**Kick-off: outdoor inspection patrol robot**

Our dealers' customers run unmanned electrical substations. They want a machine that makes the daily round, stops at set points, reads meters, measures temperatures and charges itself. We will build them a wheeled patrol robot, 120 a year.

It must:
- carry our zoom camera (50 x 80 x 60 mm) and thermal imager (46 x 70 x 54 mm), at least 550 mm above the ground when level, and aim them all round without unwinding and 80° up and down; the aim holds with the power off
- navigate with the lidar that our software knows: 109 mm across, 81 mm high, held by a central M6 thread
- drive at 1.5 m/s on paving, climb 15° ramps and park on them; routes have no kerbs
- turn on the spot in a 1.1 m aisle
- patrol for four hours on 48 V, then recharge within five at our existing dock, which gives 8 A through two contacts, 56 mm apart and 226 mm above the ground
- stop all motion at one button, and be pushable when dead.

Limits:
- 850 mm wide, 900 mm long and 1 m high, whatever moves, aerials included
- 80 mm clear of the ground; 100 kg at most
- outdoors all year, -10 to 40 °C, IP54.

Dealers repair it with hand tools. A wheel, the battery and the fuses must be reachable without stripping the machine.

Works cost: €25,000. Tooling: €40,000 for the whole product, so weigh every mould against 120 a year.

We mill, turn, cut and fold sheet, weld, powder-coat and assemble in house. Regular suppliers cover forging, die, sand and investment casting, injection moulding, thermoforming, laminating, printing, extrusion, stamping, springs, rubber, gears, glass and circuit boards.

**Design reasoning**

**What the route asks of a wheel**

I do every sum at the 100 kg limit. My weight budget is 80 kg, and a first list by groups gives nearer 90.

On a 15° ramp the robot's weight pulls back with 981 × sin 15° = 254 N. With 3 % rolling drag that is 282 N. On 270 mm wheels, each of four must give 282 × 0.135 / 4 = 9.5 N m. A speed of 1.5 m/s is 106 rpm.

Kerbs are ruled out, so I leave out springs and let solid tyres take the joints in the paving. The price is that four rigid corners never share the load evenly. At worst a diagonal pair carries everything, 490 N a wheel, and a sideways skid adds 0.8 × 490 = 392 N at the ground.

**Turning in an aisle**

Skid steering is the cheapest layout. But turning on the spot drags each tyre sideways at a lever of 250 mm while it pushes at 237 mm, and both forces come out of one grip of 0.8 × 245 = 196 N. Each wheel must then push with about 142 N, or 19 N m, twice what the ramp asks. With only the front pair steered, the robot turns at best about its rear axle, and its nose then sweeps a circle of 1.37 m, more than the aisle's 1.1 m. So all four wheels are driven and steered through ±90°. With the wheels at 47° the robot turns about its own middle, and its lamp corners sweep a circle of 0.94 m.

The steering axis stands over the tyre's middle. Over the leg, 64 mm further in, a peak drive force of 31 / 0.135 = 230 N would twist the steering with 15 N m. Over the tyre, only scrub is left: 0.8 × 490 N at about 25 mm is 10 N m, against 20 rated. A 100 W servo gives that through a 30:1 right-angle reducer and a gear pair of 18 and 60 teeth, 100:1 in all.

**A wheel drive in a 76 mm can**

A direct hub motor would have to make the 9.5 N m itself and need a brake as strong. I use a frameless 60 mm motor of 0.5 N m and a 25:1 planetary reducer. Less a tenth for losses, that gives 11 N m at the wheel, and a 1 N m brake on the motor's shaft holds 25 N m there. Parking on the ramp asks 8.6.

The axle runs in two 6004 bearings only 19 mm apart, centre to centre, because motor, reducer and bearings share the length inboard of the hub. In the skid the outer one carries (490 × 45 + 392 × 135) / 19 = 3.9 kN, against a static rating of about 5 kN. If a joint in the paving doubles the wheel's load at that moment, and the side grip with it, the bearing sees 7.9 kN and its races can dent. That stays open: before release, collar and axle must be redrawn for stronger bearings, such as taper rollers 32004 of 20 x 42 x 15 mm with about 27 kN static, and the bearings go on the test list. The 42CrMo4 axle sees about 85 MPa at its keyed 20 mm section, or 170 with the load doubled; its fatigue at the notches has still to be worked out.

Leg and arm are milled from 6061, and a crossed roller bearing of 35 x 95 x 15 carries the corner. The wheel's cable runs down through the hollow pivot, the arm and the leg. A free loop of about 500 mm above the deck takes the twist, so nothing hangs outside to snag.

**What the swinging wheels leave for the hull**

A mudguard's corner sweeps at most 146 mm round its axis, which stands 237 mm from the middle. That leaves 91 mm each side, and the belly tub takes 78.5. It holds a battery of 144 x 660 x 92 mm, low down, which slides out to the rear. On the deck the battery would sit higher and take the electronics' place. The servo drives fill side boxes between the front and rear wheels.

Tub, boxes and bulkheads are laser-cut and bent 5052, welded with 6063 tubes under one 8 mm deck plate. The result is one watertight hull, and it needs no moulds.

The tooling limit decides the shell. An injection mould for a cover 613 mm wide would take the whole €40,000 and more, so I have it vacuum-formed from ASA with 4° of draft. The lamp housings are printed, and the rims are sand-cast in A356.

**Lidar, mast and head**

The lidar could stand on top of everything, but then its post would have to pass up through a turning head. I put it in front, under the mast's cap, with the head behind and above. The mast's front is 134 mm wide and stands 68 mm behind the lidar's centre, so it hides about 90° to the rear. The shell's shoulders widen that shadow for the level and lower beams. Two sonars in the rear door watch there. They can miss a leg while the robot backs up to its dock, so it must reverse at a creep, with a pressure-sensitive edge across the rear, both wheels included, that acts like the stop button. The edge's give sets that speed, which has to be worked out and tried on a dummy leg, and the dock's contacts must still reach without the dock pressing the edge.

One camera box in a yoke would be simpler to seal, but the tilt drive would then need a housing of its own in one of the yoke's arms. I hang a pod on each side of the head, both on one shaft, so one drive aims both. The pods weigh about 3 kg with their centre some 38 mm off the shaft: 3 × 9.81 × 0.038 = 1.1 N m, against 2.2 rated. Each axis has a NEMA 17 stepper and a worm, 50:1 for pan and 60:1 for tilt. The worm's helix of 3.8° is flatter than the friction angle at 0.1, which is 5.7°, so it should hold without power. A slip ring in the pan spindle lets the head turn endlessly. Head housing and pod bodies are cut from extrusions, because a die costs little, and the pods' profile brings its screw ribs with it. A wiper clears the zoom camera's glass; the thermal imager's germanium has none.

**Energy and wiring**

I allow 100 W for computer, lidar, radio and cameras, and 100 W for driving. A 48 V, 30 Ah lithium iron phosphate battery gives 1,440 × 0.8 / 200 = 5.8 h. At the dock, 30 Ah / 8 A is 3.8 h, or about 5 h if the electronics stay on and take 2 A of it.

The cells mustn't be charged in a frost, so the battery comes with a 200 W heating film, which its protection board feeds from the dock before charging starts. Warming 14 kg from -10 to 5 °C takes about 14 × 1.1 × 15 = 231 kJ. At 10 W/m² K the battery's 0.34 m² then lose 51 W, which leaves 149 W for warming, or 0.4 h. Holding the 5 °C costs 1.1 A of the 8, and 30 / 6.9 is 4.4 h, so the whole takes 4.8 h. With the electronics on there would be no time for warming, so in a frost the controller puts them to sleep until the battery is full.

The stop button drops the main contactor and cuts the 24 V of brakes, steppers and wiper, while the computer stays on. A rear socket takes 24 V from outside to open the brakes of a dead robot.

**Building and opening it**

The hull is welded and coated first. In each wheel collar the outboard bearing goes in first, then the axle, with that bearing's inner ring backed by a tube, and the inboard bearing last. With both bearings in before the axle, the press force would pass through the balls. Steering units are bolted on the deck and legs screwed on from below. Then come electronics, mast, shell, head and battery.

A wheel comes off with five M6 screws. The battery comes out behind six M4 screws and two plugs, the door's and its own. A cover in the shell's rear gives on to the main fuses and those of the drives. On the power board, the small fuses would lie under the mast, out of reach until the shell is off. They sit in a holder of their own behind the rear cover, between the main fuses and the contactor, at the price of a longer cable to the board. To lift the whole shell, though, the dealer must first take off the head. I accept that for a shell in one piece.

**Check against the memo**

- Width: met, 613 mm with the wheels straight and at most 766 mm with the guards swung out.
- Length: met, about 800 mm.
- Height: met, 898 mm at the aerials.
- Ground clearance: met, 97 mm under the motor cans.
- Aisle: met, 0.94 m.
- Camera height: met, 643 mm when level.
- Aim: met, endless pan and ±90° of tilt; holding without power is to be tested.
- Lidar and dock: met, the lidar's 109 mm foot has its seat and a central M6 screw, and the contacts stand 56 mm apart at 226 mm.
- Mass: 80 to 90 kg by estimate, to be weighed.
- Ramp and parking: met by calculation with all four wheels bearing, 11 N m against 9.5 and 25 against 8.6. If only a diagonal pair bears, parking still holds, but climbing asks 19 N m of each wheel, which the drive's peak of 31 gives only briefly. A long uneven ramp is therefore missed until the drive gets a motor of 0.85 N m and a reducer rated for 19, or a rocking axle keeps all four wheels loaded. To be tested on uneven ramps.
- Speed: the drives are rated at 120 rpm, or 1.7 m/s; to be tested.
- Patrol and recharge: 5.8 h of patrol on paper, and 3.8 h at the dock with the electronics asleep. With them on, the recharge takes all of the five hours and leaves nothing for the slower end of the charge, so the controller must put them to sleep at every charge, not only in a frost. To be tested.
- Stop and release: provided in the wiring, to be tested.
- IP54: to be tested.
- -10 to 40 °C: charging at -10 °C isn't shown, as 4.8 h with the warming and the electronics asleep leaves only 0.2 h, on a guessed heat loss. To be tested in the cold, where the warm battery may lose 65 W at most, or the five hours are missed and the battery needs insulation. The rest is to be tested. The stepper drivers in the head may reach about 115 °C on a hot day; this must be checked against their data sheet, and a heat pad to the head's cover added if it is too much.
- Hand tools: met for wheel, battery and fuses.
- Cost and tooling: not costed, which must be done against both limits before release. The formed shell, printed lamps, bent hull, sand-cast rims and extruded head serve them.

The weak spots still open are the unsprung corners, the closely spaced wheel bearings, the lidar's shadow behind and the steering, which has no brake. I have yet to work out whether its gears' friction keeps the wheels' angle once the power is cut; if not, the servos need brakes.

The pressure-sensitive edge asked for above isn't in the model that follows yet, and it holds up the release.

design.py (build123d, millimetres) builds the pieces and their assembly, and ends with product, the parts list, where each made piece names the folder of its shop programs. Part 1 of 5:

FILE: design.py
"""Wheeled substation patrol robot: four steered and driven wheels, a lidar mast and a two-camera pan-tilt head.

The robot faces -y. Corners are counted front right, front left, rear right, rear left, with right at +x.
"""

import functools
import math
from bisect import bisect

from build123d import *


# ---------------------------------------------------------------- skeleton
TRACK, WHEELBASE = 474, 500
TYRE_D, TYRE_W = 270, 72
AXLE_Z = TYRE_D / 2
STEER_RANGE, TILT_RANGE = 90, 90
LIDAR_Y = -200
PAN_Y, TILT_Z = -68, 640
POD_X = 124.5

# ---------------------------------------------------------------- screws and fits
PITCH = {3: 0.5, 4: 0.7, 5: 0.8, 6: 1, 8: 1.25}
CORE = {3: 2.5, 4: 3.3, 5: 4.2, 6: 5, 8: 6.8}
CLEAR = {3: 3.4, 4: 4.5, 5: 5.5, 6: 6.6, 8: 9}
COUNTERBORE = {3: 6.5, 4: 7.6, 5: 10, 6: 11, 8: 15}
CLINCH_HOLE = {4: 5.4, 5: 6.4}
STANDOFF_HOLE, RIVET_NUT_HOLE, VENT_D = 7.1, 6, 3
SLIP = 0.04  # comes off a pilot or a shaft that slides in
TIGHT = 0.01  # goes on a bearing's journal, k5, and comes off its seat, M7
SMALL_TIGHT, TAIL_TIGHT = 0.005, 0.008  # k5 on a journal under 10; m5 on the worm's tail
PRESS = 0.02  # comes off the hole of a dowel pin, and goes on the hole that slips over it
GASKET_T, GASKET_GAP = 1, 0.8  # as cut, and as squeezed
GASKET_AT = -(GASKET_T + GASKET_GAP) / 2
GROMMET, BIG_GROMMET = (12, 2), (25, 2)  # hole and wall
BEARINGS = {625: (5, 16, 5, 8.5), 688: (8, 16, 5, 10.6), 6900: (10, 22, 6, 13.8), 6804: (20, 32, 7, 23.8), 6004: (20, 42, 12, 27)}  # bore, outside, width, inner ring
WAVE_WASHER_OD, WAVE_WASHER_ID, WAVE_WASHER_T, WAVE_WASHER_HIGH = 15.6, 12.8, 0.2, 0.9  # 1.9 high when free; it presses with 20 N

# ---------------------------------------------------------------- wheel and drive; z runs outward along the axle from the tyre's middle
RIM_D, RIM_SEAT_D, RIM_W, RIM_LIP = 208, 198, 64, 4
RIM_INSIDE_D, RIM_WEB, RIM_BOSS = 185, (6, 16), (76, 4, 20)
SPOKES, SPOKE_W, WINDOW_R = 5, 24, (45, 86)
TREAD_NOTCHES, TYRE_STRETCH = 36, 0.02  # the tyre's bore is this share under the rim
HUB_SKIRT, HUB_BACK, HUB_SEAT, HUB_END, HUB_PILOT, HUB_PCD = -32, -10, -6, 23, 40, 56
HUB = [(70, HUB_SKIRT, RIM_BOSS[1]), (HUB_PILOT - SLIP, RIM_BOSS[1], HUB_END)]
HUB_BORE = [(52, HUB_SKIRT, HUB_BACK), (36, HUB_BACK, HUB_SEAT), (20, HUB_SEAT, HUB_END)]  # the skirt shields the seal
HUB_KEY, HUB_KEY_AT, HUB_KEY_FLOOR, HUB_KEYWAY = (6, 20), 7, 6.5, 12.8  # DIN 6885 A 6 x 6 x 20
LEG_IN, FOOT_IN, FOOT_FLOOR, LEG_OUT = -83, -73, -51, -46
CAN_D, CAN_END, CAN_WALL = 76, -137, 3
DRIVE_D = 70  # motor housing, shield and collar flange
REDUCER, REDUCER_D, REDUCER_PIN, REDUCER_PIN_PCD = (-77, -55), 60, (3, 10), 54  # the ties and the leads pass outside it; two pins take its torque
HOUSING_BACK, HOUSING_FLOOR, HOUSING_FACE = -110, -103.5, -80
STATOR_D, STATOR_AT, STACK, ROTOR_BORE = 60, -98, 10, 33  # frameless motor 60 x 10
BRAKE_D, BRAKE_L, BRAKE_PCD, ENCODER_FLANGE = 56, 14, 49, 1.5
TIE_PCD, CAN_PCD = 65, 63
REDUCER_RATIO = 25
COLLAR_D, COLLAR_END = 50, -11
WHEEL_BEARINGS, AXLE_SEAL_AT = (FOOT_FLOOR, -32), -18.5  # two 6004 and a seal 25 x 42 x 7
COLLAR = [(DRIVE_D - SLIP, REDUCER[1], FOOT_FLOOR), (COLLAR_D - SLIP, FOOT_FLOOR, COLLAR_END)]
COLLAR_BORE = [(42 - TIGHT, REDUCER[1], FOOT_FLOOR + 12), (37, FOOT_FLOOR + 12, WHEEL_BEARINGS[1]), (42 - TIGHT, WHEEL_BEARINGS[1], COLLAR_END)]
AXLE_TAIL, AXLE_FLATS, AXLE_THREAD, AXLE_END = (-64, -55.5), 14, 16, 48
AXLE = [(18 - SLIP, *AXLE_TAIL), (20 + TIGHT, AXLE_TAIL[1], WHEEL_BEARINGS[1] + 12), (25, WHEEL_BEARINGS[1] + 12, HUB_BACK), (34, HUB_BACK, HUB_SEAT),  # the nut clamps the hub on this flange
        (20 - SLIP, HUB_SEAT, HUB_END - 3.5), (AXLE_THREAD, HUB_END - 3.5, AXLE_END, 1.4)]
AXLE_GROOVES = [(19, FOOT_FLOOR - 1.3, FOOT_FLOOR), (13, HUB_END - 3.5, HUB_END - 0.35)]  # DIN 471 circlip; thread relief
CAN = [(CAN_D, CAN_END, FOOT_IN, 1, 0.1)]
CAN_BORE = [(0, CAN_END, CAN_END + CAN_WALL), (DRIVE_D + 0.1, CAN_END + CAN_WALL, FOOT_IN - 1.2), (73.8, FOOT_IN - 1.2, FOOT_IN, 0.1)]  # O-ring 70 x 1.5 in the mouth, inside a flat land
HOUSING = [(DRIVE_D - SLIP, HOUSING_BACK, HOUSING_FACE)]
WAVE_WASHER_AT = HOUSING_FLOOR - 5  # the rear bearing slides in its seat
HOUSING_BORE = [(12, HOUSING_BACK, WAVE_WASHER_AT), (16, WAVE_WASHER_AT, HOUSING_FLOOR), (58.4, HOUSING_FLOOR, STATOR_AT), (STATOR_D + 0.05, STATOR_AT, HOUSING_FACE)]
LEAD_GROOVE = (16, 31.2)  # width and floor of the way for brake and encoder leads
SHIELD_NOSE, SHIELD_RIM, LEAD_NOTCH_R = HOUSING_FACE - 5, FOOT_IN + 3, 27  # the rim centres the motor in the leg
SHIELD = [(24, SHIELD_NOSE, HOUSING_FACE - 2), (STATOR_D + 0.01, HOUSING_FACE - 2, HOUSING_FACE), (DRIVE_D - SLIP, HOUSING_FACE, SHIELD_RIM)]
SHIELD_BORE = [(16 - TIGHT, SHIELD_NOSE, HOUSING_FACE), (12, HOUSING_FACE, REDUCER[0] - 1.5), (36, REDUCER[0] - 1.5, REDUCER[0]), (REDUCER_D + 0.2, REDUCER[0], SHIELD_RIM)]
ROTOR_AT, MOTOR_BEARINGS = STATOR_AT - 2, (WAVE_WASHER_AT + WAVE_WASHER_HIGH, SHIELD_NOSE)
ROTOR_SHAFT = [(6 - SLIP, -131, MOTOR_BEARINGS[0] - 0.5), (8 + SMALL_TIGHT, MOTOR_BEARINGS[0] - 0.5, MOTOR_BEARINGS[0] + 5), (10, MOTOR_BEARINGS[0] + 5, ROTOR_AT - 1.5, 0.3), (36, ROTOR_AT - 1.5, ROTOR_AT), (ROTOR_BORE - SLIP, ROTOR_AT, SHIELD_NOSE - 1),
               (10, SHIELD_NOSE - 1, SHIELD_NOSE), (8 + SMALL_TIGHT, SHIELD_NOSE, HOUSING_FACE + 0.5), (6 - SLIP, HOUSING_FACE + 0.5, -68)]
ROTOR_FLAT, ROTOR_FLATS = 2.4, [(-131, HOUSING_BACK), (REDUCER[0] - 1, -68)]  # for the brake's hub and the sun

# ---------------------------------------------------------------- leg, arm and mudguard; x runs outward from the steering axis
LEG_W, NECK_W, LEG_BOTTOM = 66, 52, 185
ARM_Z, ARM_T, ARM_DISC, ARM_CHAMFER = 301, 17, 82, 1.6
WHEEL_CABLE_D = 9  # torsion-rated hybrid cable, 3 x 1.5 mm2 and 8 screened cores
LEG_WAY_X, LEG_WAY_D, LEG_WAY_MOUTH, LEG_SEAL = -62, 18, 6, (268, 278)  # cable way and its seal
COVER_Z, COVER, COVER_SCREW = 228, (62, 56, 2), (26, 14)
LEG_POCKET, PLUG_D, PLUG_L, PLUG_SCREW_Y = (40, 42, 23), 16, 30, 14  # holds the drive's connector
LEG_BOLT, LEG_DOWEL = (-68, 20), (-53, 27)
ARM_WAY = (10.5, 14.5)
GUARD_TOP, GUARD_R, GUARD_T = 298.5, 191, 2.8
GUARD_CROWN, GUARD_EDGE_R = 26, 22
GUARD_PLAN = [(-44, 95), (-32, 142), (30, 142), (53, 100)]
STAY_X, STAY_W, STAY_ROOT, STAY_ANGLE, STAY_T = -14, 16, 40, 22, 2.5  # its tongues taper from the root to the screw
STAY_EAR, STAY_SCREW_X, STAY_SCREW_Z = (-45, -28), (-40.5, -32.5), 311.5

# ---------------------------------------------------------------- steering unit; y runs from the steering axis to the pinion
DECK_Z, DECK_T = 321, 8
DECK_TOP = DECK_Z + DECK_T
SLEW_Z, SLEW_D, SLEW_BORE, SLEW_W, SLEW_PCD = 333, 95, 35, 15, (45, 83)  # crossed roller bearing 35 x 95 x 15
MODULE, GEAR_TEETH, PINION_TEETH, STEER_REDUCTION, BACKLASH = 1.5, 60, 18, 30, 0.1
PINION_Y = MODULE * (GEAR_TEETH + PINION_TEETH) / 2
GEAR_FACE, PINION_FACE, PINION_FOOT = (349, 359), (348.5, 359.5), 339
CABLE_BORE, STEER_SEAL, GEAR_SEAL = 20, (55, 70, 8), (GEAR_FACE[1] - 10, GEAR_FACE[1])
STEER_DOWEL, ARM_DOWEL_X, GEAR_DOWEL_X = (4, 16), SLEW_PCD[0] / 2, (SLEW_BORE + CABLE_BORE) / 4  # they key the pivot to the arm and to the gear
PIVOT = [(SLEW_BORE - SLIP, ARM_Z + ARM_T - 2, ARM_Z + ARM_T), (STEER_SEAL[0], ARM_Z + ARM_T, SLEW_Z, 1), (SLEW_BORE - SLIP, SLEW_Z, SLEW_Z + 9.5)]
PIVOT_BORE = [(31, PIVOT[0][1], 325), (CABLE_BORE, 325, PIVOT[-1][2], 1)]
GEAR = [(SLEW_BORE - SLIP, SLEW_Z + SLEW_W - 5, SLEW_Z + SLEW_W), (58, SLEW_Z + SLEW_W, GEAR_FACE[0]), (MODULE * (GEAR_TEETH + 2), *GEAR_FACE, 0)]
GEAR_BORE = [(CABLE_BORE, GEAR[0][1], GEAR_FACE[1], 1)]
PINION = [(17, PINION_FOOT, PINION_FACE[0]), (MODULE * (PINION_TEETH + 2), *PINION_FACE, 0)]
PINION_BORE, PINION_KEY, PINION_KEY_FLOOR, PINION_KEYWAY = [(10, PINION_FOOT, PINION_FACE[1])], (3, 18), 3.2, 6.4
PINION_KEY_AT = PINION_FACE[1] - 1 - PINION_KEY[1] / 2
CASE_R, CASE_NOSE_R, CASE_TOP, CASE_SPIGOT = 53.5, 25, 361, 94
CASE_FLANGE, CASE_BOLT, LID_PCD, LID_T = (96, 132, 8), (38, 57), 109, 6
STOP_R, STOP_ANGLE = 35, 95  # hard stop, just beyond the controller's range
ANGLE_PCD, SERVO_Z, SERVO_FACE, SERVO_L = 34, 400, 33, 88

# ---------------------------------------------------------------- frame and belly: one watertight weldment, from which the battery slides out to the rear
RAIL, RAIL_X = (30, 50, 3), 91
BEAM, BEAM_L, NOSE_Y, TAIL_Y = (25, 50, 3), 246, 333, 386
FRAME_Z, BULKHEAD_T = DECK_Z - RAIL[1], 6
RAIL_Y, TUB_Y = (BEAM[0] - NOSE_Y, TAIL_Y - BULKHEAD_T), (BULKHEAD_T - NOSE_Y, TAIL_Y - BULKHEAD_T)
OUTRIGGER_Y, OUTRIGGER_L, LIFTING_BAR, LIFTING_BAR_AT = 119.5, 175, (22, 2), (255, 284)  # they stiffen the deck between the wheels, and the robot is lifted by the bars
RIB, RIB_Y, RIB_TAPER = (540, 40, 8), -317, 90  # across the deck ahead of the front steering units
DECK_PLAN = [(102, -331, 21), (130, -347, 7), (278.5, -347, 4), (291, -275, 300), (296, -200, 900), (298, -120, 900), (298, 120, 900), (296, 200, 900), (292, 275, 900), (286.5, 341, 10), (207.5, TAIL_Y, 50)]  # 4.5 inside the shell
DECK_SEAL = 5.8  # the shell squeezes it to 4.5
HATCH, HATCH_Y, SIDE_HATCH, SIDE_HATCH_X = (150, 564), -10, (78, 172), 153
BELLY_Z, BELLY_T, TUB_W = 187, 2.5, 157
BOX_X, BOX_L, BOX_Z = 200, 184, BELLY_Z + 2 * BELLY_T
PANEL_T, PANEL_WALL, PANEL_CHAMFER = 16, 5, 1
PANEL_PLAN = [(82, BELLY_Z), (109, 232), (109, 259), (102, 267)]
PANEL_SCREWS = [(45, 256), (56, 197)]
SONAR_X, SONAR_Z, SONAR_D, SONAR_WAY = 87, 242, 20, (40, 24, 222)
DOOR, DOOR_Z, DOOR_WAY, DOOR_SCREW, WING = (196, 130), 252, (150, 112), (88, 54), (200, 25)  # the rear panel is the battery's door
REAR_SONAR, CONTACT_X, CONTACT_Z, DOOR_PLUG, DOOR_PLUG_Z = (58, 285), 28, 226, (36, 12, 10), 299
BATTERY, BATTERY_Z, BATTERY_PLAY, BATTERY_PLUG, BATTERY_PLUG_Z = (144, 660, 92), 199.5, 1, (48, 14, 24), 274
RUNNER, RUNNER_Y = (15, 3), (-300, 378)  # angles that guide the battery's four long edges
BUFFER, BUFFER_GAP, BUFFER_AT = (25, 30), 28.4, (52, 245)  # rubber stops at both ends of the battery, as sold and as squeezed
BATTERY_Y = (TUB_Y[0] + BUFFER_GAP, TUB_Y[0] + BUFFER_GAP + BATTERY[1])
DOOR_BOSS = BATTERY_Y[1] + BUFFER_GAP - TAIL_Y - GASKET_GAP
DRIVE_X, DRIVE_BOX, DRIVE_FEET = (134, 172), (32, 136, 100), BOX_Z + 6
MOTOR_SOCKET, BUS_SOCKET, POWER_SOCKET, BRAKE_SOCKET = (4, 50), (-4, 24), -10, 6  # on each drive
SUPPLY_CLIP_Y, WHEEL_CLIP_Y = (140, 165), 100  # P-clips on the drives' supply cores and on the wheels' cables
P_CLIP_D = 9  # diameter of the cable, pipe or hose that it holds
P_CLIP_W = 12  # width of the steel band
P_CLIP_T = 0.8  # thickness of the band
P_CLIP_LINER = 1.5  # thickness of the rubber under the band
P_CLIP_BEND = 1.5  # inner radius of the upper leg's bend
P_CLIP_HOLE = 5.3  # screw hole
P_CLIP_HX = 13.0  # from the bundle's axis to the screw
P_CLIP_END = 19.0  # from the bundle's axis to the legs' end
P_CLIP_RUN = 5  # straight rubber on the lower leg
P_CLIP_ARC = 283  # how far the rubber goes round the loop
P_CLIP_WIDE = 14.4  # width over the rubber
CLIP_H, CLIP_LEGS = P_CLIP_D / 2 + P_CLIP_LINER + P_CLIP_T, 2 * P_CLIP_T + 0.2
DRIVE_SOCKETS = [(POWER_SOCKET, 0), (BRAKE_SOCKET, 0), *((x, s * y) for x, y in (MOTOR_SOCKET, BUS_SOCKET) for s in (-1, 1))]

# ---------------------------------------------------------------- electronics: middle (x, y), then size (x, y, z)
PLATE, PLATE_SCREW = (176, 584, 4), (82, 285)
PLATE_TOP = DECK_TOP + PLATE[2]
PLATE_WAYS = [(-45, 257), (45, 257), (0, 257), (0, -274)]  # the battery's leads, the door's, the front sonars'
CONTROLLER = ((0, -222), (110, 64, 28))
IMU = ((0, -162), (40, 40, 20))
COMPUTER = ((0, -55), (132, 140, 48))
CONVERTERS = [((x, 80), (56, 74, 30)) for x in (-39, 39)]
POWER_BOARD_Y, POWER_BOARD, BOARD_T, SPACER = 192, (150, 100), 1.6, 8
POWER_SOCKETS = {"battery": (-14, 29), "dock": (28, 40), "charge": (52, 40), "battery data": (3, 29), "rear sonars": (3, 19), "fuses": (-6, 43), "shell": (69, 12), "contactor": (69, -12), "controller": (-69, -12),
                 "24 V": (-44, -42), "24 V back": (-26, -42), "head": (-8, -42), "drives": (14, -42), "12 V": (39, -42)}
POLE = 3.6  # half the pitch of an XT60 plug
FUSE = ((-62, 350), (44, 36, 30))
BOARD_FUSES, BOARD_FUSE_SOCKET = ((0, 361), (36, 36, 30)), (-6, -11)  # the power board's small fuses, within reach behind the rear cover
CONTACTOR = ((62, 350), (44, 40, 44))
BUS = ((0, 304), (100, 40, 34))
CHOPPER = ((-128, 350), (44, 50, 40))
SHELL_PLUG = ((128, 350), (40, 40, 30))
HEAD_PLUG = ((42, PAN_Y), (24, 40, 24))
SWITCH = ((0, 25), (70, 90, 28))
ROUTER = ((0, 160), (70, 110, 30))
FOOT, FOOT_T, SOCKET_H = 10, 3, 5  # the units' screw feet and sockets
DRIVE_TOP = DRIVE_FEET + DRIVE_BOX[2] + SOCKET_H

# ---------------------------------------------------------------- shell and lamps
SKIRT_Z, SKIRT_RISE, SHELL_T, DRAFT = 305, 1.1, 3.2, 4  # the lower edge rises toward the rear by an angle
SHELL_ROWS = [  # y, half width at the lower edge, height where the side starts to round, shoulder, valley floor
    (-375, 282, 352, 373, 366), (-335, 290, 354, 393, 382), (-275, 300, 358, 421, 402), (-200, 305, 364, 445, 424), (-120, 307, 370, 464, 446), (0, 307, 376, 483, 465),
    (120, 307, 380, 490, 472), (200, 305, 382, 488, 470), (275, 301, 382, 483, 465), (345, 295, 380, 473, 456), (415, 285, 376, 458, 443),  # behind the crest
]
VALLEY_X, SHOULDER_X = 98, 128
SHELL_FRONT, FRONT_PLAN = -356, [(100, 16), (128, 0), (350, 0)]  # plan: x, and how far the face is set back there
SHELL_BACK, BACK_PLAN = 395, [(210, 0), (350, 80)]
STEP_Y, STEP_DEPTH, STEP_RUN = (-300, -264, -224), 4, 26
BLOCK, BLOCK_X, BLOCK_REACH = (30, 22), (150, 178), 18  # bonded blocks that take the shell's screws, in front and behind
ANTENNA_X, ANTENNA_Y, ANTENNA_Z, ANTENNA_COIL, ANTENNA_TIP = 222, 335, 448, 596, 898
STOP_AT = (0, 335, 454.5)  # on the roof behind the mast
FITTINGS = {"power": (-174, 105, 19), "charge": (174, 105, 20), "release": (-174, 70, 16)}  # on the rear face: along it, up it, thread
SERVICE, SERVICE_UP, SERVICE_LAP, SERVICE_T = (300, 96), 81, 15, 2  # the cover over the fuses and the shell's plug
SERVICE_WAY, SAW_D, SAW_OFF, SAW_RUN = [size - 2 * SERVICE_LAP for size in SERVICE], 125, 17, 148  # a disc cutter saws the opening, and a hole rounds each corner
FOAM_T, FOAM_GAP = 1.5, 1  # its gasket as cut, and as squeezed down to the rivet nuts' heads
LAMP_X, LAMP_H, LAMP_FLOOR = 129, 19, 7
LAMP_PLAN = [(0, 0, 2), (154, 0, 2), (151, 69, 11), (22, 76), (0, 61)]
LAMP_FACE = [(8, 0, 2), (149, 0, 2), (146, 64, 8), (24, 69), (8, 58)]
LENS_PLAN = [(13, 7), (142, 7, 5), (140, 60, 6), (25, 63), (13, 55)]
GUIDE_PLAN = [(20, 14), (136, 14, 6), (134, 55, 6), (28, 58), (21, 52), (128, 49, 2), (130, 20, 2), (20, 20)]
LENS_Z, LENS_T, GUIDE_T = 13, 3, 5
LAMP_WAY_D = 10
LAMP_BOARD, LAMP_MIDDLE, LAMP_BOARD_SCREW, LAMP_SCREWS = (120, 44), (78, 34), 38, [(50, 45), (125, 45)]

# ---------------------------------------------------------------- mast
STAND, STAND_Y, STAND_TOP, STAND_T = (186, 20), (-268, 255), 396, 3
STAND_SCREWS = [(x, y) for x in (-104, 104) for y in (-240, -125, 125, 240)]
MAST_W, MAST_Y, MAST_TOP, MAST_T = 134, (-132, 255), 496, 2
FLANGE_T, FLANGE_FRONT, FLANGE_LAP, MAST_GASKET = 6, -143, (20, 14), (3, 5)  # the gasket lies so far inside the walls, and is so wide
TRAY_TOP = MAST_TOP - FLANGE_T
MAST_GAP, MAST_SEAL = 3.5, (0.9, 6, 1.2)  # edge trim on the shell: its bulb's squeeze, its grip and its wall
MAST_SCREWS = [(x, y) for x in (-34, 34) for y in (-112, 88)]
ANTENNA_WAYS = [(x, STAND_TOP + 22) for x in (-20, 20)]
CAP_T, CAP_CHAMFER, CAP_SCREWS = 28, 2, [(x, y) for x in (-54, 54) for y in (-137, 0, 125, 235)]
CAP_DOWELS = [(54, PAN_Y), (-54, 180)]
CAP_TOP = MAST_TOP + CAP_T
LIDAR_D, LIDAR_Z, LIDAR_H, LIDAR_PIN, LIDAR_BAND = 109, 432, 81, 44, (14, 66)
LIDAR_BASE_D, LIDAR_BASE_TOP, LIDAR_BASE_CHAMFER, LIDAR_BASE_ROOM = 155, 447, 1.5, 110
PAD_T, PAD_GAP = 3, 2  # foam between the base's tail and the mast, as cut and as squeezed
LIDAR_GROOVE = (LIDAR_D + 3, 439, 441.8)  # O-ring 108.5 x 2 round the lidar's foot
LIDAR_BASE_PCD, LIDAR_WAY = 130, (0, 36)
SLOT, SLOT_Z, SLOT_BACK, RANGE_T, RANGE_EYES, RANGE_SCREWS = (74, 16), 424, -60, 8, (-17, 17), (-33, 0, 33)

# ---------------------------------------------------------------- head; x and y from the pan axis
HEAD_W, HEAD_L, HEAD_Z, HEAD_H, HEAD_WALL, HEAD_R = 140, 106, 556, 135, 7, 8
HEAD_MID, HEAD_FLOOR, HEAD_IN = HEAD_Z + HEAD_H / 2, HEAD_Z + HEAD_WALL, HEAD_W / 2 - HEAD_WALL
HEAD_COVER_T, HEAD_EDGE_R, SPIGOT = 6, 2, 1.5
PAN_BORE, TILT_BORE, POD_BORE = 40, 51, 26  # in the walls
HEAD_SCREWS = [(s * x, z) for s in (-1, 1) for x, z in ((28, HEAD_Z + HEAD_WALL / 2), (HEAD_IN + HEAD_WALL / 2, 574), (HEAD_IN + HEAD_WALL / 2, 660), (28, HEAD_Z + HEAD_H - HEAD_WALL / 2))]
HEAD_BOARD, HEAD_BOARD_Z, BOARD_BOSS = (108, 58), 649, 4
HEAD_SOCKETS = {"slip ring": (0, 630), "pan motor": (-42, 634), "tilt motor": (-26, 632), "pan encoder": (25, 630), "tilt encoder": (41, 632), "zoom": (30, 674), "thermal": (-30, 674)}  # x, z
PAN_FOOT, PAN_BASE_PCD, SPINDLE_PCD, PAN_HUB_PCD, TILT_PCD = 536, 90, 38, 56, 59
PAN_BASE = [(60 - SLIP, CAP_TOP - 2, CAP_TOP), (106, CAP_TOP, HEAD_Z - 2, 1)]
PAN_BASE_BORE = [(20, CAP_TOP - 2, PAN_FOOT), (50, PAN_FOOT, 543), (98, 543, HEAD_Z - 2)]

# worm stages: z rises from the wall that carries the bracket, x runs along the worm to its motor
WORM_MODULE, WORM_TEETH, WORM_D, WORM_Z = 0.8, {"pan": 50, "tilt": 60}, 12, 22
WORM_CENTRES = {"pan": 26.05, "tilt": 30.05}
WORM_Y = WORM_CENTRES["tilt"]
WORM_PLAY = 0.03  # on each of worm and wheel
WORM_HELIX = math.degrees(math.asin(WORM_MODULE / WORM_D))
WORM_LEAD = math.pi * WORM_MODULE / math.cos(math.radians(WORM_HELIX))
WHEEL_FOOT, WHEEL_FACE, WHEEL_TOP = 16.5, (WORM_Z - 4, WORM_Z + 4), 35
WHEEL_HUB_D, WHEEL_SCREW_Z, SHAFT_FLAT, SEAT_W = 32, 30.5, 9.2, 7
WORM_SHIM, TILT_SHIM = 0.2, 0.5  # picked at assembly for 0.02 of end play
LUG_X, MOTOR_X, WORM_THREAD = (-24, -17), (21, 29 + WORM_SHIM), 7.5
WORM = [(5 + TAIL_TIGHT, LUG_X[1] - 5, LUG_X[1]), (8, LUG_X[1], -WORM_THREAD), (WORM_D + 2 * WORM_MODULE, -WORM_THREAD, MOTOR_X[0], 0), (10 + TIGHT, MOTOR_X[0], MOTOR_X[0] + 5.5)]
WORM_RELIEF, WORM_BEVEL = (9.6, WORM_THREAD, 12), 2.25 * WORM_MODULE  # both ends are bevelled down to the root, so that the thread leaves no feather
WORM_BORE = [(0, WORM[0][1], 6.5), (6, 6.5, WORM[-1][2], 0)]  # clear of the motor's shaft
SLIDER, SLIDER_AT, SLIDER_SLOT, SLIDER_WAY = (11, 8, 4), 16.5, (4.5, 5.8), 7.2  # Oldham coupling: it slides across the worm, and the motor's flatted shaft slides across it
STEPPER, STEPPER_L, STEPPER_HOLES, STEPPER_PILOT, STEPPER_THREAD_L = 42, 33, 31, 22, 4.5  # NEMA 17
WORM_SEAT, TAIL_SEAT = (BEARINGS[number][1] - TIGHT for number in (6900, 625))  # the first also centres the motor's pilot
BRACKET_T, BRACKET_SCREWS = 5, [(-13, 44), (1, 44)]
RING_W, RING_D = 7.5, 34  # absolute encoder rings
PAN_BEARINGS, PAN_SEAL_AT = (551, HEAD_FLOOR + WHEEL_FOOT - 7), 543.5  # two 6804 and a seal 22 x 32 x 7
PAN_NUT_Z, SPINDLE_THREAD = HEAD_FLOOR + WHEEL_TOP + RING_W, 18  # M18 x 1
PAN_HUB = [(40, PAN_SEAL_AT - 0.5, HEAD_Z - 6), (70, HEAD_Z - 6, HEAD_Z), (PAN_BORE - SLIP, HEAD_Z, PAN_BEARINGS[1] + 7)]
PAN_HUB_BORE = [(32 - TIGHT, PAN_HUB[0][1], PAN_BEARINGS[0] + 7), (29, PAN_BEARINGS[0] + 7, PAN_BEARINGS[1]), (32 - TIGHT, PAN_BEARINGS[1], PAN_HUB[-1][2])]
SPINDLE = [(50 - SLIP, PAN_FOOT, PAN_FOOT + 6), (22, PAN_FOOT + 6, PAN_BEARINGS[0]), (20 + TIGHT, PAN_BEARINGS[0], PAN_HUB[-1][2] - 0.5), (20 - SLIP, PAN_HUB[-1][2] - 0.5, PAN_NUT_Z - 3), (SPINDLE_THREAD, PAN_NUT_Z - 3, PAN_NUT_Z + 3.5, 0.8)]
PAN_SPACER, PAN_SPACER_BORE = ([(d, PAN_BEARINGS[0] + 7, PAN_BEARINGS[1], 0.3)] for d in (23.5, 20.1))  # takes the nut's force past the balls
SPINDLE_RELIEF = (16.4, PAN_NUT_Z - 3, PAN_NUT_Z - 0.35)
SLIP_RING = (12.5, 19, 8)  # its case is bonded in the spindle; its rotor stands so far out and floats in a grommet
SLIP_RING_END = SPINDLE[-1][2] - SLIP_RING[1]
SPINDLE_BORE = [(8.1, PAN_FOOT, SLIP_RING_END, 0), (SLIP_RING[0] + 0.1, SLIP_RING_END, SPINDLE[-1][2], 0)]
BRIDGE_Z, BRIDGE_W, BRIDGE_T, BRIDGE_SCREW = 612.5, 30, 2, (7.5, 593)
READER, READER_GAP, READER_SCREW_Y = (9, 22, 9), 1, 7.5
POST_Y, POST_T, POST_FOOT, POST_SCREWS = RING_D / 2 + READER_GAP + READER[2], 5, (14, 48), [(-9, 42), (9, 42)]  # carries both readers
TILT_BEARING_X, TILT_END, TILT_SEAL_X = HEAD_IN - WHEEL_FOOT, 75, 67.5
TILT_RING_X = TILT_BEARING_X - TILT_SHIM - RING_W
TILT_HOUSING = [(40, TILT_BEARING_X, HEAD_IN), (TILT_BORE - SLIP, HEAD_IN, HEAD_W / 2), (68, HEAD_W / 2, TILT_END)]
TILT_HOUSING_BORE = [(32 - TIGHT, TILT_BEARING_X, TILT_BEARING_X + 7), (27, TILT_BEARING_X + 7, TILT_SEAL_X), (30, TILT_SEAL_X, TILT_END)]
TILT_STOP_R, TILT_STOP_ANGLE, TILT_PIN, TILT_GROOVE = 22, 95, (4, 8), (5, 3.5)  # a pin in each pod runs in a groove of the housing
TRACK_MIDDLE = (RING_W - 1.5) / 2
READER_AT = [(0, PAN_NUT_Z - RING_W + TRACK_MIDDLE), (TILT_RING_X + TRACK_MIDDLE, TILT_Z)]  # x, z: pan, tilt

# pods: x and z from the pod's middle on the tilt axis
POD_W, POD_LOW, POD_HIGH, POD_WALL, POD_EDGE_R = 97, -45, 81, 4, 3
POD_FRONT, POD_BACK, FACE_T, POD_BACK_T = -98, 32, 8, 5
POD_Y = (POD_FRONT + FACE_T + GASKET_GAP, POD_BACK - POD_BACK_T - GASKET_GAP)
POD_SCREWS = [(0, 68), (-42, -38.5), (42, -38.5)]
POD_VENT = (-33, 16)  # y, z in the outer wall
POD_WALL_X = POD_X - POD_W / 2
POD_HUB = [(POD_BORE - SLIP, POD_WALL_X + 0.5, POD_WALL_X + POD_WALL), (44, POD_WALL_X + POD_WALL, 94)]
POD_HUB_BORE, POD_HUB_PCD, POD_SCREW_X = [(20, POD_HUB[0][1], POD_HUB[-1][2])], 35, 87
TILT_SHAFT = [(20 - SLIP, -POD_HUB[-1][2], -TILT_BEARING_X - 8), (20 + TIGHT, -TILT_BEARING_X - 8, WHEEL_TOP - HEAD_IN), (23, WHEEL_TOP - HEAD_IN, TILT_RING_X),
              (20 + TIGHT, TILT_RING_X, TILT_BEARING_X + 8), (20 - SLIP, TILT_BEARING_X + 8, POD_HUB[-1][2])]
SHAFT_SEATS = (-POD_SCREW_X, WHEEL_SCREW_Z - HEAD_IN, POD_SCREW_X)  # flats for the set screws
TILT_SHAFT_BORE, TILT_WINDOW = [(12, TILT_SHAFT[0][1], TILT_SHAFT[-1][2], 0)], (30, 10)
OPTICS = {"zoom": (4.5, 53), "thermal": (-0.5, 50)}  # x of the optical axis; window
OPTIC_Z, PORT_X, PORT_Z, PORT_D, WINDOW_T = 3, 20, 49, 15, 3
SLED_Z, SLED, SLED_SCREW, CAMERA_SCREW_Y = -25, (44, 84, 2), (13, -35.5), (-58, -20)
CAMERAS, CAMERA_PLUG = {"zoom": (50, 80, 60), "thermal": (46, 70, 54)}, ((-10, 20), 8)
SLED_Y = POD_FRONT + FACE_T + SPIGOT
WIPER_AT, WIPER_PATH, WIPER_W, WIPER_T, WIPER_RANGE = (-30.5, -19), [(0, 0), (-4.5, 4.5), (-4.5, 70)], 7.5, 0.4, 100
WIPER_JOG, WIPER_SET = (8, 14.5, 2), 4  # from, to, rise; the leaf is bent so many degrees further than it sits, and presses with 1 N
BLADE_T, BLADE_L, WIPER_PRESS, WIPER_WASHER = 4, 56, 0.2, 0.8
WIPER_SEAT = SPIGOT + FACE_T + BLADE_T + WIPER_JOG[2]

X, Y, Z = Vector(1, 0, 0), Vector(0, 1, 0), Vector(0, 0, 1)
UP = (Align.CENTER, Align.CENTER, Align.MIN)
DOWN = (Align.CENTER, Align.CENTER, Align.MAX)


# ================================================================ features that many pieces use
def ring(pcd, count, start=0, centre=(0, 0)):
    turns = [math.radians(start + k * 360 / count) for k in range(count)]
    return [(centre[0] + pcd / 2 * math.cos(a), centre[1] + pcd / 2 * math.sin(a)) for a in turns]


def corners(x, y, centre=(0, 0)):
    return [(centre[0] + a * x, centre[1] + b * y) for a in (-1, 1) for b in (-1, 1)]


def at_x(x, points):
    return [(x, y, z) for y, z in points]


def at_y(y, points):
    return [(x, y, z) for x, z in points]


def at_z(z, points):
    return [(x, y, z) for x, y in points]


def both_sides(points):
    """A closed outline from its right half."""
    return [*points, *[(-x, y) for x, y in points[::-1]]]


def seats(points, out=Z):
    """Places on a face that looks toward out."""
    return [Plane(p, z_dir=out).location for p in points]


def block(x, y, z, mode=Mode.ADD):
    with Locations((sum(x) / 2, sum(y) / 2, sum(z) / 2)):
        Box(abs(x[1] - x[0]), abs(y[1] - y[0]), abs(z[1] - z[0]), mode=mode)


def bosses(points, out, d, height):
    with Locations(*seats(points, out)):
        Cylinder(d / 2, height, align=UP)


def holes(points, out, d, depth):
    with Locations(*seats(points, out)):
        Cylinder(d / 2, depth, align=DOWN, mode=Mode.SUBTRACT)


def tapped(points, out, size, depth):
    """Blind threads, drilled two pitches deeper."""
    holes(points, out, size, depth)
    holes(points, out, CORE[size], depth + 2 * PITCH[size])


def counterbored(points, out, size, sink, depth):
    holes(points, out, COUNTERBORE[size], sink)
    holes(points, out, CLEAR[size], depth)


def countersunk(points, out, size, depth):
    """For ISO 10642 heads."""
    with Locations(*seats(points, out)):
        Cone(size / 2, 1.12 * size, 0.62 * size, align=DOWN, mode=Mode.SUBTRACT)
    holes(points, out, CLEAR[size], depth)


def lead_in(points, out, d, size):
    with Locations(*seats(points, out)):
        Cone(d / 2, d / 2 + size, size, align=DOWN, mode=Mode.SUBTRACT)


def groove(d, start, end):
    """An outside groove about z, down to diameter d."""
    with Locations((0, 0, start)):
        add(Solid.make_cylinder(d + 10, end - start) - Solid.make_cylinder(d / 2, end - start), mode=Mode.SUBTRACT)


def shape(points, radius=0, plane=Plane.XY):
    """A polygon with round corners; a point's third number is a radius of its own."""
    twice_area = sum(a[0] * b[1] - b[0] * a[1] for a, b in zip(points, [*points[1:], points[0]]))
    with BuildSketch(plane) as sketch:
        Polygon(*(p[:2] for p in (points if twice_area > 0 else points[::-1])), align=None)
        for x, y, *own_radius in points:
            if own_radius or radius:
                fillet(sketch.vertices().sort_by_distance((x, y))[0], *own_radius or [radius])
    return sketch.sketch


def pad(width, height, radius, centre=(0, 0), plane=Plane.XY):
    """A rectangle with round corners; a slot if the radius is half the smaller side."""
    with BuildSketch(plane) as sketch:
        with Locations(centre):
            if 2 * radius >= min(width, height):
                SlotOverall(max(width, height), min(width, height), rotation=90 * (height > width))
            else:
                RectangleRounded(width, height, radius)
    return sketch.sketch


def flatted(d, flat, z=0, both=False):
    """A circle with a flat at +x, or with two."""
    with BuildSketch(Plane.XY.offset(z)) as sketch:
        Circle(d / 2)
        with PolarLocations(flat + d / 2, 1 + both):
            Rectangle(d, d, mode=Mode.SUBTRACT)
    return sketch.sketch


def across_y(y):
    """The plane at y with x and z as its axes; it looks toward -y."""
    return Plane.XZ.offset(-y)


def lathe_line(steps, side):
    """(radius, z) along a turned outside (side 1) or bore (side -1) from steps (diameter, from, to, a chamfer or one for each end); edges are broken 0.5 if no chamfer is given."""
    line = []
    for k, (d, start, end, *given) in enumerate(steps):
        for z, way, other in ((start, 1, k - 1), (end, -1, k + 1)):
            drop = side * (d - steps[other][0]) / 2 if 0 <= other < len(steps) else 9
            cut = round(min(given[min(way, 0)] if given else 0.5, 0.4 * drop, 0.3 * (end - start)), 1) if d and drop > 0 else 0
            line += [(d / 2 - side * cut, z), (d / 2, z + way * cut)][::way] if cut else [(d / 2, z)]
    return line


def turned(outside, bore=None):
    """The half section of a turned piece, to be revolved about z."""
    inner = lathe_line(bore, -1) if bore else [(0, outside[0][1]), (0, outside[-1][2])]
    return shape([*lathe_line(outside, 1), *inner[::-1]], plane=Plane.XZ)


def bent(points, thickness, radius, plane):
    """The section of a bent strip: one face follows the points, the metal lies to their left, and radius is inside each bend."""
    path = [Vector(*p) for p in points]
    ways = [(b - a).normalized() for a, b in zip(path, path[1:])]
    lefts = [Vector(-w.Y, w.X) for w in ways]
    other = [p + (a + b) * thickness / (1 + a.dot(b)) for p, a, b in zip(path, [lefts[0], *lefts], [*lefts, lefts[-1]])]
    with BuildSketch(plane) as sketch:
        Polygon(*path, *other[::-1], align=None)
        for p, q, a, b in zip(path[1:], other[1:], ways, ways[1:]):
            inner, outer = (q, p) if a.cross(b).Z > 0 else (p, q)
            fillet(sketch.vertices().sort_by_distance(inner)[0], radius)
            fillet(sketch.vertices().sort_by_distance(outer)[0], radius + thickness)
    return sketch.sketch


def gear_outline(module, teeth, helix=0, backlash=BACKLASH, addendum=1):
    """Involute teeth of 20 degrees with round roots; the first stands on +x."""
    lean = math.cos(math.radians(helix))
    pitch_r, pressure = module * teeth / 2 / lean, math.atan(math.tan(math.radians(20)) / lean)
    base_r, tip_r, root_r = pitch_r * math.cos(pressure), pitch_r + addendum * module, pitch_r - 1.25 * module
    involute = lambda r: math.tan(a := math.acos(min(base_r / r, 1))) - a
    half = lambda r: math.pi / 2 / teeth - backlash / 2 / pitch_r + involute(pitch_r) - involute(r)
    polar = lambda r, a: Vector(r * math.cos(a), r * math.sin(a))
    low = max(base_r, root_r + 0.3 * module)
    radii = [low + (tip_r - low) * k / 4 for k in range(5)]
    edges = []
    for k in range(teeth):
        a, step = 2 * math.pi * k / teeth, 2 * math.pi / teeth
        edges += [Edge.make_spline([polar(r, a - half(r)) for r in radii]),
                  Edge.make_three_point_arc(polar(tip_r, a - half(tip_r)), polar(tip_r, a), polar(tip_r, a + half(tip_r))),
                  Edge.make_spline([polar(r, a + half(r)) for r in radii[::-1]]),
                  Edge.make_three_point_arc(polar(low, a + half(low)), polar(root_r, a + step / 2), polar(low, a + step - half(low)))]
    return Face(Wire(edges))


# ================================================================ hole patterns that two pieces share
TIES, CAN_SCREWS, BRAKE_SCREWS = ring(TIE_PCD, 6, 30), ring(CAN_PCD, 3, 60), ring(BRAKE_PCD, 3, 60)
WHEEL_BOLTS, REDUCER_PINS = ring(HUB_PCD, SPOKES, 36), ring(REDUCER_PIN_PCD, 2)
COVER_SCREWS = corners(*COVER_SCREW, (0, COVER_Z))
PLUG_SCREWS = [(LEG_IN + LEG_POCKET[2], y, COVER_Z) for y in (-PLUG_SCREW_Y, PLUG_SCREW_Y)]
LEG_BOLTS, LEG_DOWELS = ([(x, -y), (x, y)] for x, y in (LEG_BOLT, LEG_DOWEL))
PIVOT_SCREWS, SLEW_SCREWS = (ring(pcd, 8, 22.5) for pcd in SLEW_PCD)
LID_SCREWS, ANGLE_SCREWS, CASE_BOLTS = ring(LID_PCD, 4, 45), ring(ANGLE_PCD, 4, 45, (0, PINION_Y)), corners(*CASE_BOLT)
SERVO_SCREWS = ring(46, 2, 45, (0, SERVO_Z))
STEER_AXES = [(sx * TRACK / 2, sy * WHEELBASE / 2) for sy in (-1, 1) for sx in (1, -1)]
PANEL_HOLES, BUFFERS = both_sides(PANEL_SCREWS), both_sides([BUFFER_AT])
DOOR_HOLES = [(s * DOOR_SCREW[0], DOOR_Z + k * DOOR_SCREW[1]) for s in (-1, 1) for k in (-1, 0, 1)]
SERVICE_SCREWS = [((SERVICE[0] - SERVICE_LAP) * (k / 3 - 0.5), s * (SERVICE[1] - SERVICE_LAP) / 2) for s in (-1, 1) for k in range(4)]
CLIPS = [*((s * (x + POWER_SOCKET), y, s * way) for s in (1, -1) for x, y, way in zip(DRIVE_X, SUPPLY_CLIP_Y, (1, -1))),  # x, y, and the side on which the screw stands
         *((s * (DRIVE_X[1] + MOTOR_SOCKET[0]), t * WHEEL_CLIP_Y, s) for t in (-1, 1) for s in (1, -1))]
CLIP_SCREWS = [(x + way * P_CLIP_HX, y) for x, y, way in CLIPS]
CLIP_PLACES = [Pos(x, y, DECK_TOP) * Rot(0, 0, 180 * (way < 0)) for x, y, way in CLIPS]
PLATE_SCREWS = [(s * PLATE_SCREW[0], HATCH_Y + k * PLATE_SCREW[1]) for s in (-1, 1) for k in (-1, 0, 1)]
POWER_BOARD_HOLES = [*corners(POWER_BOARD[0] / 2 - 5, POWER_BOARD[1] / 2 - 5), (-8, 19)]  # the fifth bears the push on the plugs
HEAD_BOARD_HOLES = corners(HEAD_BOARD[0] / 2 - 4, HEAD_BOARD[1] / 2 - 4)
LAMP_BOARD_HOLES = [(-LAMP_BOARD_SCREW, 0), (LAMP_BOARD_SCREW, 0)]
LIDAR_BASE_SCREWS, LIDAR_PINS = ring(LIDAR_BASE_PCD, 4, 45), ring(2 * LIDAR_PIN, 2)
PAN_BASE_SCREWS, SPINDLE_SCREWS, PAN_HUB_SCREWS, TILT_SCREWS = ring(PAN_BASE_PCD, 4, 45), ring(SPINDLE_PCD, 4, 45), ring(PAN_HUB_PCD, 4, 45), ring(TILT_PCD, 4, 45)
HEAD_POSTS, PORTS = [(x, HEAD_BOARD_Z + y) for x, y in HEAD_BOARD_HOLES], [(-PORT_X, PORT_Z), (PORT_X, PORT_Z)]
BRIDGE_SCREWS = both_sides([BRIDGE_SCREW])
READER_SCREWS = [*ring(2 * READER_SCREW_Y, 2, 0, READER_AT[0]), *ring(2 * READER_SCREW_Y, 2, 90, READER_AT[1])]
POD_HUB_SCREWS, STEPPER_SCREWS = ring(POD_HUB_PCD, 4, 45), corners(STEPPER_HOLES / 2, STEPPER_HOLES / 2, (WORM_Y, WORM_Z))


def feet(unit, along_y=False):
    """Where the two screws of an electronic unit stand."""
    (x, y), size = unit
    reach = size[along_y] / 2 + FOOT / 2
    return [(x, y - reach), (x, y + reach)] if along_y else [(x - reach, y), (x + reach, y)]


DRIVE_SCREWS = [p for x in DRIVE_X for p in feet(((x, 0), DRIVE_BOX), True)]
PLATE_UNIT_SCREWS = [p for unit in (CONTROLLER, IMU, COMPUTER, *CONVERTERS) for p in feet(unit)]
DECK_UNIT_SCREWS = [p for unit in (FUSE, CONTACTOR, BUS, CHOPPER, SHELL_PLUG, BOARD_FUSES) for p in feet(unit)]
MAST_UNIT_SCREWS = [p for unit in (SWITCH, ROUTER, HEAD_PLUG) for p in feet(unit, True)]

# ================================================================ places of the sub-assemblies
LEGS = [Pos(x, y) * Rot(0, 0, 180 * (x < 0)) for x, y in STEER_AXES]
CASES = [Pos(x, y) * Rot(0, 0, 180 * (y > 0)) for x, y in STEER_AXES]
ON_AXLE = Plane((0, 0, AXLE_Z), x_dir=Z, z_dir=X).location
AXLES = [leg * ON_AXLE for leg in LEGS]

ENDS = SIDES = [Location(), Rot(0, 0, 180)]
LEAN = math.radians(DRAFT)


def on_shell(point, out, inset=0):
    """The shell's flat wall at a point of its lower edge: x along the edge, y up the wall, z out of it."""
    normal = out * math.cos(LEAN) + Z * math.sin(LEAN)
    return Plane(Vector(*point, SKIRT_Z) - normal * inset, x_dir=Z.cross(out), z_dir=normal)


SKIRT = Pos(0, SHELL_FRONT, SKIRT_Z) * Rot(SKIRT_RISE, 0, 0)
FRONT_WALL, BACK_WALL = on_shell((0, SHELL_FRONT), -Y).location, on_shell((0, SHELL_BACK), Y).location
SERVICE_PLACE = BACK_WALL * Pos(0, SERVICE_UP)
SERVICE_SAW = SERVICE_PLACE.position + (0, SAW_OFF, -SERVICE_WAY[1] / 2)
WALL_IN = (DECK_TOP - SKIRT_Z) * math.tan(LEAN) + SHELL_T / math.cos(LEAN)
BLOCKS = [*[Pos(x, SHELL_FRONT + WALL_IN, DECK_TOP) for x in (-BLOCK_X[0], BLOCK_X[0])], *[Pos(x, SHELL_BACK - WALL_IN, DECK_TOP) * Rot(0, 0, 180) for x in (-BLOCK_X[1], BLOCK_X[1])],
          *[side * Pos(SHELL_ROWS[5][1] - WALL_IN, 0, DECK_TOP) * Rot(0, 0, 90) for side in SIDES]]
SHELL_SCREWS = [tuple((place * Pos(0, BLOCK_REACH)).position)[:2] for place in BLOCKS]
HEAD = Pos(0, PAN_Y)
WORM_STAGES = [Pos(0, WORM_Y - WORM_CENTRES["pan"], HEAD_FLOOR) * Rot(0, 0, 180), Plane((-HEAD_IN, 0, TILT_Z), x_dir=-Z, z_dir=X).location]  # pan, tilt
ON_WORM = Plane((0, WORM_Y, WORM_Z), x_dir=-Y, z_dir=X).location
ON_TILT = [Plane((0, 0, TILT_Z), x_dir=-Y, z_dir=way).location for way in (X, -X)]  # right, left
PODS = [Pos(x, 0, TILT_Z) for x in (POD_X, -POD_X)]  # zoom camera, thermal imager
STAY_PLACES = [Pos(STAY_X, 0, GUARD_TOP - GUARD_R) * Rot(s * STAY_ANGLE, 0, 0) * Pos(0, 0, GUARD_R) for s in (1, -1)]


# ================================================================ wheel
def make_tyre():
    half, r = TYRE_W / 2, TYRE_D / 2
    lip, seat = (d / 2 * (1 - TYRE_STRETCH) for d in (RIM_D, RIM_SEAT_D))
    with BuildPart() as tyre:
        with BuildSketch(Plane.XZ) as section:
            with BuildLine():
                Polyline((r - 6, -half), (RIM_D / 2 + 6, -half), (lip, -RIM_W / 2), (lip, RIM_LIP - RIM_W / 2), (seat, RIM_LIP - RIM_W / 2),
                         (seat, RIM_W / 2 - RIM_LIP), (lip, RIM_W / 2 - RIM_LIP), (lip, RIM_W / 2), (RIM_D / 2 + 6, half), (r - 6, half))
                ThreePointArc((r - 6, half), (r, 0), (r - 6, -half))
            make_face()
            fillet(section.vertices().group_by(Axis.X)[-1], 9)
        revolve(axis=Axis.Z)
        for side in (-1, 1):  # staggered notches part the shoulders into blocks
            with PolarLocations(r, TREAD_NOTCHES, start_angle=side * 90 / TREAD_NOTCHES):
                with Locations(Pos(0, 0, side * (half - 3)) * Rot(0, -side * 22, 0)):
                    Box(19, 5, 26, mode=Mode.SUBTRACT)
    return tyre.part


def rim_section(stock=0):
    """With stock: as cast, with draft on what is turned afterwards."""
    half, inside, (boss_d, boss_in, boss_out) = RIM_W / 2 + stock, RIM_INSIDE_D / 2, RIM_BOSS
    slope = math.tan(math.radians(2))
    lip, seat, bore = RIM_D / 2, RIM_SEAT_D / 2, 0 if stock else HUB_PILOT / 2
    tread = [(lip + stock, -half), (lip + stock + (RIM_WEB[1] + half) * slope, RIM_WEB[1]), (lip + stock, half)] if stock else [
        (lip, -half), (lip, RIM_LIP - half), (seat, RIM_LIP - half), (seat, half - RIM_LIP), (lip, half - RIM_LIP), (lip, half)]
    with BuildSketch(Plane.XZ) as section:
        Polygon((bore, boss_in - stock), (boss_d / 2 - stock, boss_in - stock), (boss_d / 2 + RIM_WEB[0] - boss_in, RIM_WEB[0]), (inside, RIM_WEB[0]), (inside + (RIM_WEB[0] + half) * slope, -half), *tread,
                (inside + (half - RIM_WEB[1]) * slope, half), (inside, RIM_WEB[1]), (boss_d / 2 + boss_out - RIM_WEB[1], RIM_WEB[1]), (boss_d / 2 - stock, boss_out + stock), (bore, boss_out + stock), align=None)
        fillet([v for v in section.vertices() if abs(v.X - inside) < 0.01], 4)
    return section.sketch


def rim_windows():
    with BuildSketch() as windows:
        Circle(WINDOW_R[1])
        Circle(WINDOW_R[0], mode=Mode.SUBTRACT)
        with PolarLocations(sum(WINDOW_R) / 2, SPOKES, start_angle=36):
            Rectangle(WINDOW_R[1], SPOKE_W, mode=Mode.SUBTRACT)
        fillet(windows.vertices(), 8)
    return [Solid.extrude_taper(Pos(0, 0, RIM_WEB[0]) * face, Z * (RIM_WEB[1] - RIM_WEB[0]), 3) for face in windows.sketch.faces()]


def make_rim():
    with BuildPart() as rim:
        revolve(rim_section(), Axis.Z)
        add(rim_windows(), mode=Mode.SUBTRACT)
        lead_in([(0, 0, RIM_BOSS[1])], -Z, HUB_PILOT, 1)
        holes(at_z(RIM_BOSS[2], WHEEL_BOLTS), Z, CLEAR[6], RIM_BOSS[2])
    return rim.part


def make_hub():
    with BuildPart() as hub:
        revolve(turned(HUB, HUB_BORE), Axis.Z)
        block((0, HUB_KEYWAY), (-HUB_KEY[0] / 2, HUB_KEY[0] / 2), (HUB_SEAT, HUB_END), Mode.SUBTRACT)  # DIN 6885 keyway
        tapped(at_z(RIM_BOSS[1], WHEEL_BOLTS), Z, 6, 10.5)
    return hub.part


def make_axle():
    with BuildPart() as axle:
        revolve(turned(AXLE), Axis.Z)
        for cut in AXLE_GROOVES:
            groove(*cut)
        extrude(pad(HUB_KEY[0], HUB_KEY[1], HUB_KEY[0] / 2, (0, HUB_KEY_AT), Plane.YZ.offset(HUB_KEY_FLOOR)), 5, mode=Mode.SUBTRACT)
        for s in (-1, 1):
            block((-10, 10), (s * (AXLE_FLATS - SLIP) / 2, s * 10), AXLE_TAIL, Mode.SUBTRACT)  # two flats take the carrier's torque
    return axle.part


# ================================================================ wheel drive
def make_collar():
    with BuildPart() as collar:
        revolve(turned(COLLAR, COLLAR_BORE), Axis.Z)
        holes(at_z(FOOT_FLOOR, TIES), Z, 3.2, FOOT_FLOOR - REDUCER[1])
        holes(at_z(REDUCER[1], REDUCER_PINS), -Z, REDUCER_PIN[0] - PRESS, FOOT_FLOOR - REDUCER[1])
    return collar.part


def make_motor_housing():
    with BuildPart() as housing:
        revolve(turned(HOUSING, HOUSING_BORE), Axis.Z)
        tapped(at_z(HOUSING_FACE, TIES), Z, 3, 7)
        tapped(at_z(HOUSING_BACK, CAN_SCREWS), -Z, 3, 9)
        holes(at_z(HOUSING_BACK, BRAKE_SCREWS), -Z, 3, HOUSING_FLOOR - HOUSING_BACK)
        block((LEAD_GROOVE[1], DRIVE_D), (-LEAD_GROOVE[0] / 2, LEAD_GROOVE[0] / 2), (HOUSING_BACK, HOUSING_FACE), Mode.SUBTRACT)
        extrude(pad(LEAD_GROOVE[0], 12, 3.5, (0, HOUSING_FACE), Plane.YZ.offset(STATOR_D / 2 - 1)), 6, mode=Mode.SUBTRACT)  # the phase leads leave here
    return housing.part


def make_motor_shield():
    with BuildPart() as shield:
        revolve(turned(SHIELD, SHIELD_BORE), Axis.Z)
        holes(at_z(SHIELD_RIM, TIES), Z, 3.2, SHIELD_RIM - HOUSING_FACE)
        extrude(pad(DRIVE_D, LEAD_GROOVE[0], 4.5, (LEAD_NOTCH_R + DRIVE_D / 2, 0), Plane.XY.offset(SHIELD_NOSE)), SHIELD_RIM - SHIELD_NOSE, mode=Mode.SUBTRACT)  # the leads' way
    return shield.part


def make_rotor_shaft():
    with BuildPart() as shaft:
        revolve(turned(ROTOR_SHAFT), Axis.Z)
        for span in ROTOR_FLATS:
            block((ROTOR_FLAT, 4), (-4, 4), span, Mode.SUBTRACT)
    return shaft.part


def make_motor_can():
    with BuildPart() as can:
        revolve(turned(CAN, CAN_BORE), Axis.Z)
        countersunk(at_z(CAN_END, CAN_SCREWS), -Z, 3, CAN_WALL)
    return can.part


# ================================================================ leg, arm and mudguard
def make_leg():
    with BuildPart() as leg:
        with BuildSketch(Plane.YZ.offset(FOOT_IN)) as side:
            with Locations((0, AXLE_Z)):
                Circle(CAN_D / 2)
                Rectangle(NECK_W, LEG_BOTTOM - AXLE_Z, align=(Align.CENTER, Align.MIN))
            with Locations((0, LEG_BOTTOM)):
                Rectangle(LEG_W, ARM_Z - LEG_BOTTOM, align=(Align.CENTER, Align.MIN))
            fillet([v for v in side.vertices() if abs(abs(v.X) - NECK_W / 2) < 0.01], 6.5)
        extrude(amount=LEG_OUT - FOOT_IN)
        block((LEG_IN, FOOT_IN), (-LEG_W / 2, LEG_W / 2), (LEG_BOTTOM, ARM_Z))
        holes([(FOOT_IN, 0, AXLE_Z)], -X, DRIVE_D, FOOT_FLOOR - FOOT_IN)
        holes([(FOOT_IN, 0, AXLE_Z)], -X, COLLAR_D, LEG_OUT - FOOT_IN)
        lead_in([(FOOT_FLOOR, 0, AXLE_Z)], -X, COLLAR_D, 0.6)
        holes([(LEG_OUT, -y, AXLE_Z + x) for x, y in TIES], X, 3.2, LEG_OUT - FOOT_FLOOR)
        extrude(pad(*LEG_POCKET[:2], 7, (0, COVER_Z), Plane.YZ.offset(LEG_IN)), LEG_POCKET[2], mode=Mode.SUBTRACT)
        tapped(at_x(LEG_IN, COVER_SCREWS), -X, 4, 9.5)
        tapped(PLUG_SCREWS, -X, 3, 7)
        holes([(LEG_WAY_X, 0, ARM_Z)], Z, LEG_WAY_D, ARM_Z - AXLE_Z - 30)
        lead_in([(LEG_WAY_X, 0, ARM_Z)], Z, LEG_WAY_D, LEG_WAY_MOUTH)
        tapped(at_z(ARM_Z, LEG_BOLTS), Z, 8, 19)
        holes(at_z(ARM_Z, LEG_DOWELS), Z, 5 - PRESS, 8)
    return leg.part


def make_leg_cover():
    with BuildPart() as cover:
        extrude(pad(*COVER[:2], 4), COVER[2])
        holes(at_z(COVER[2], corners(*COVER_SCREW)), Z, CLEAR[4], COVER[2])
    return cover.part


def make_leg_gasket():
    with BuildPart() as gasket:
        extrude(pad(*COVER[:2], 4), GASKET_T)
        extrude(pad(*LEG_POCKET[:2], 7), GASKET_T, mode=Mode.SUBTRACT)
        holes(at_z(GASKET_T, corners(*COVER_SCREW)), Z, CLEAR[4], GASKET_T)
    return gasket.part
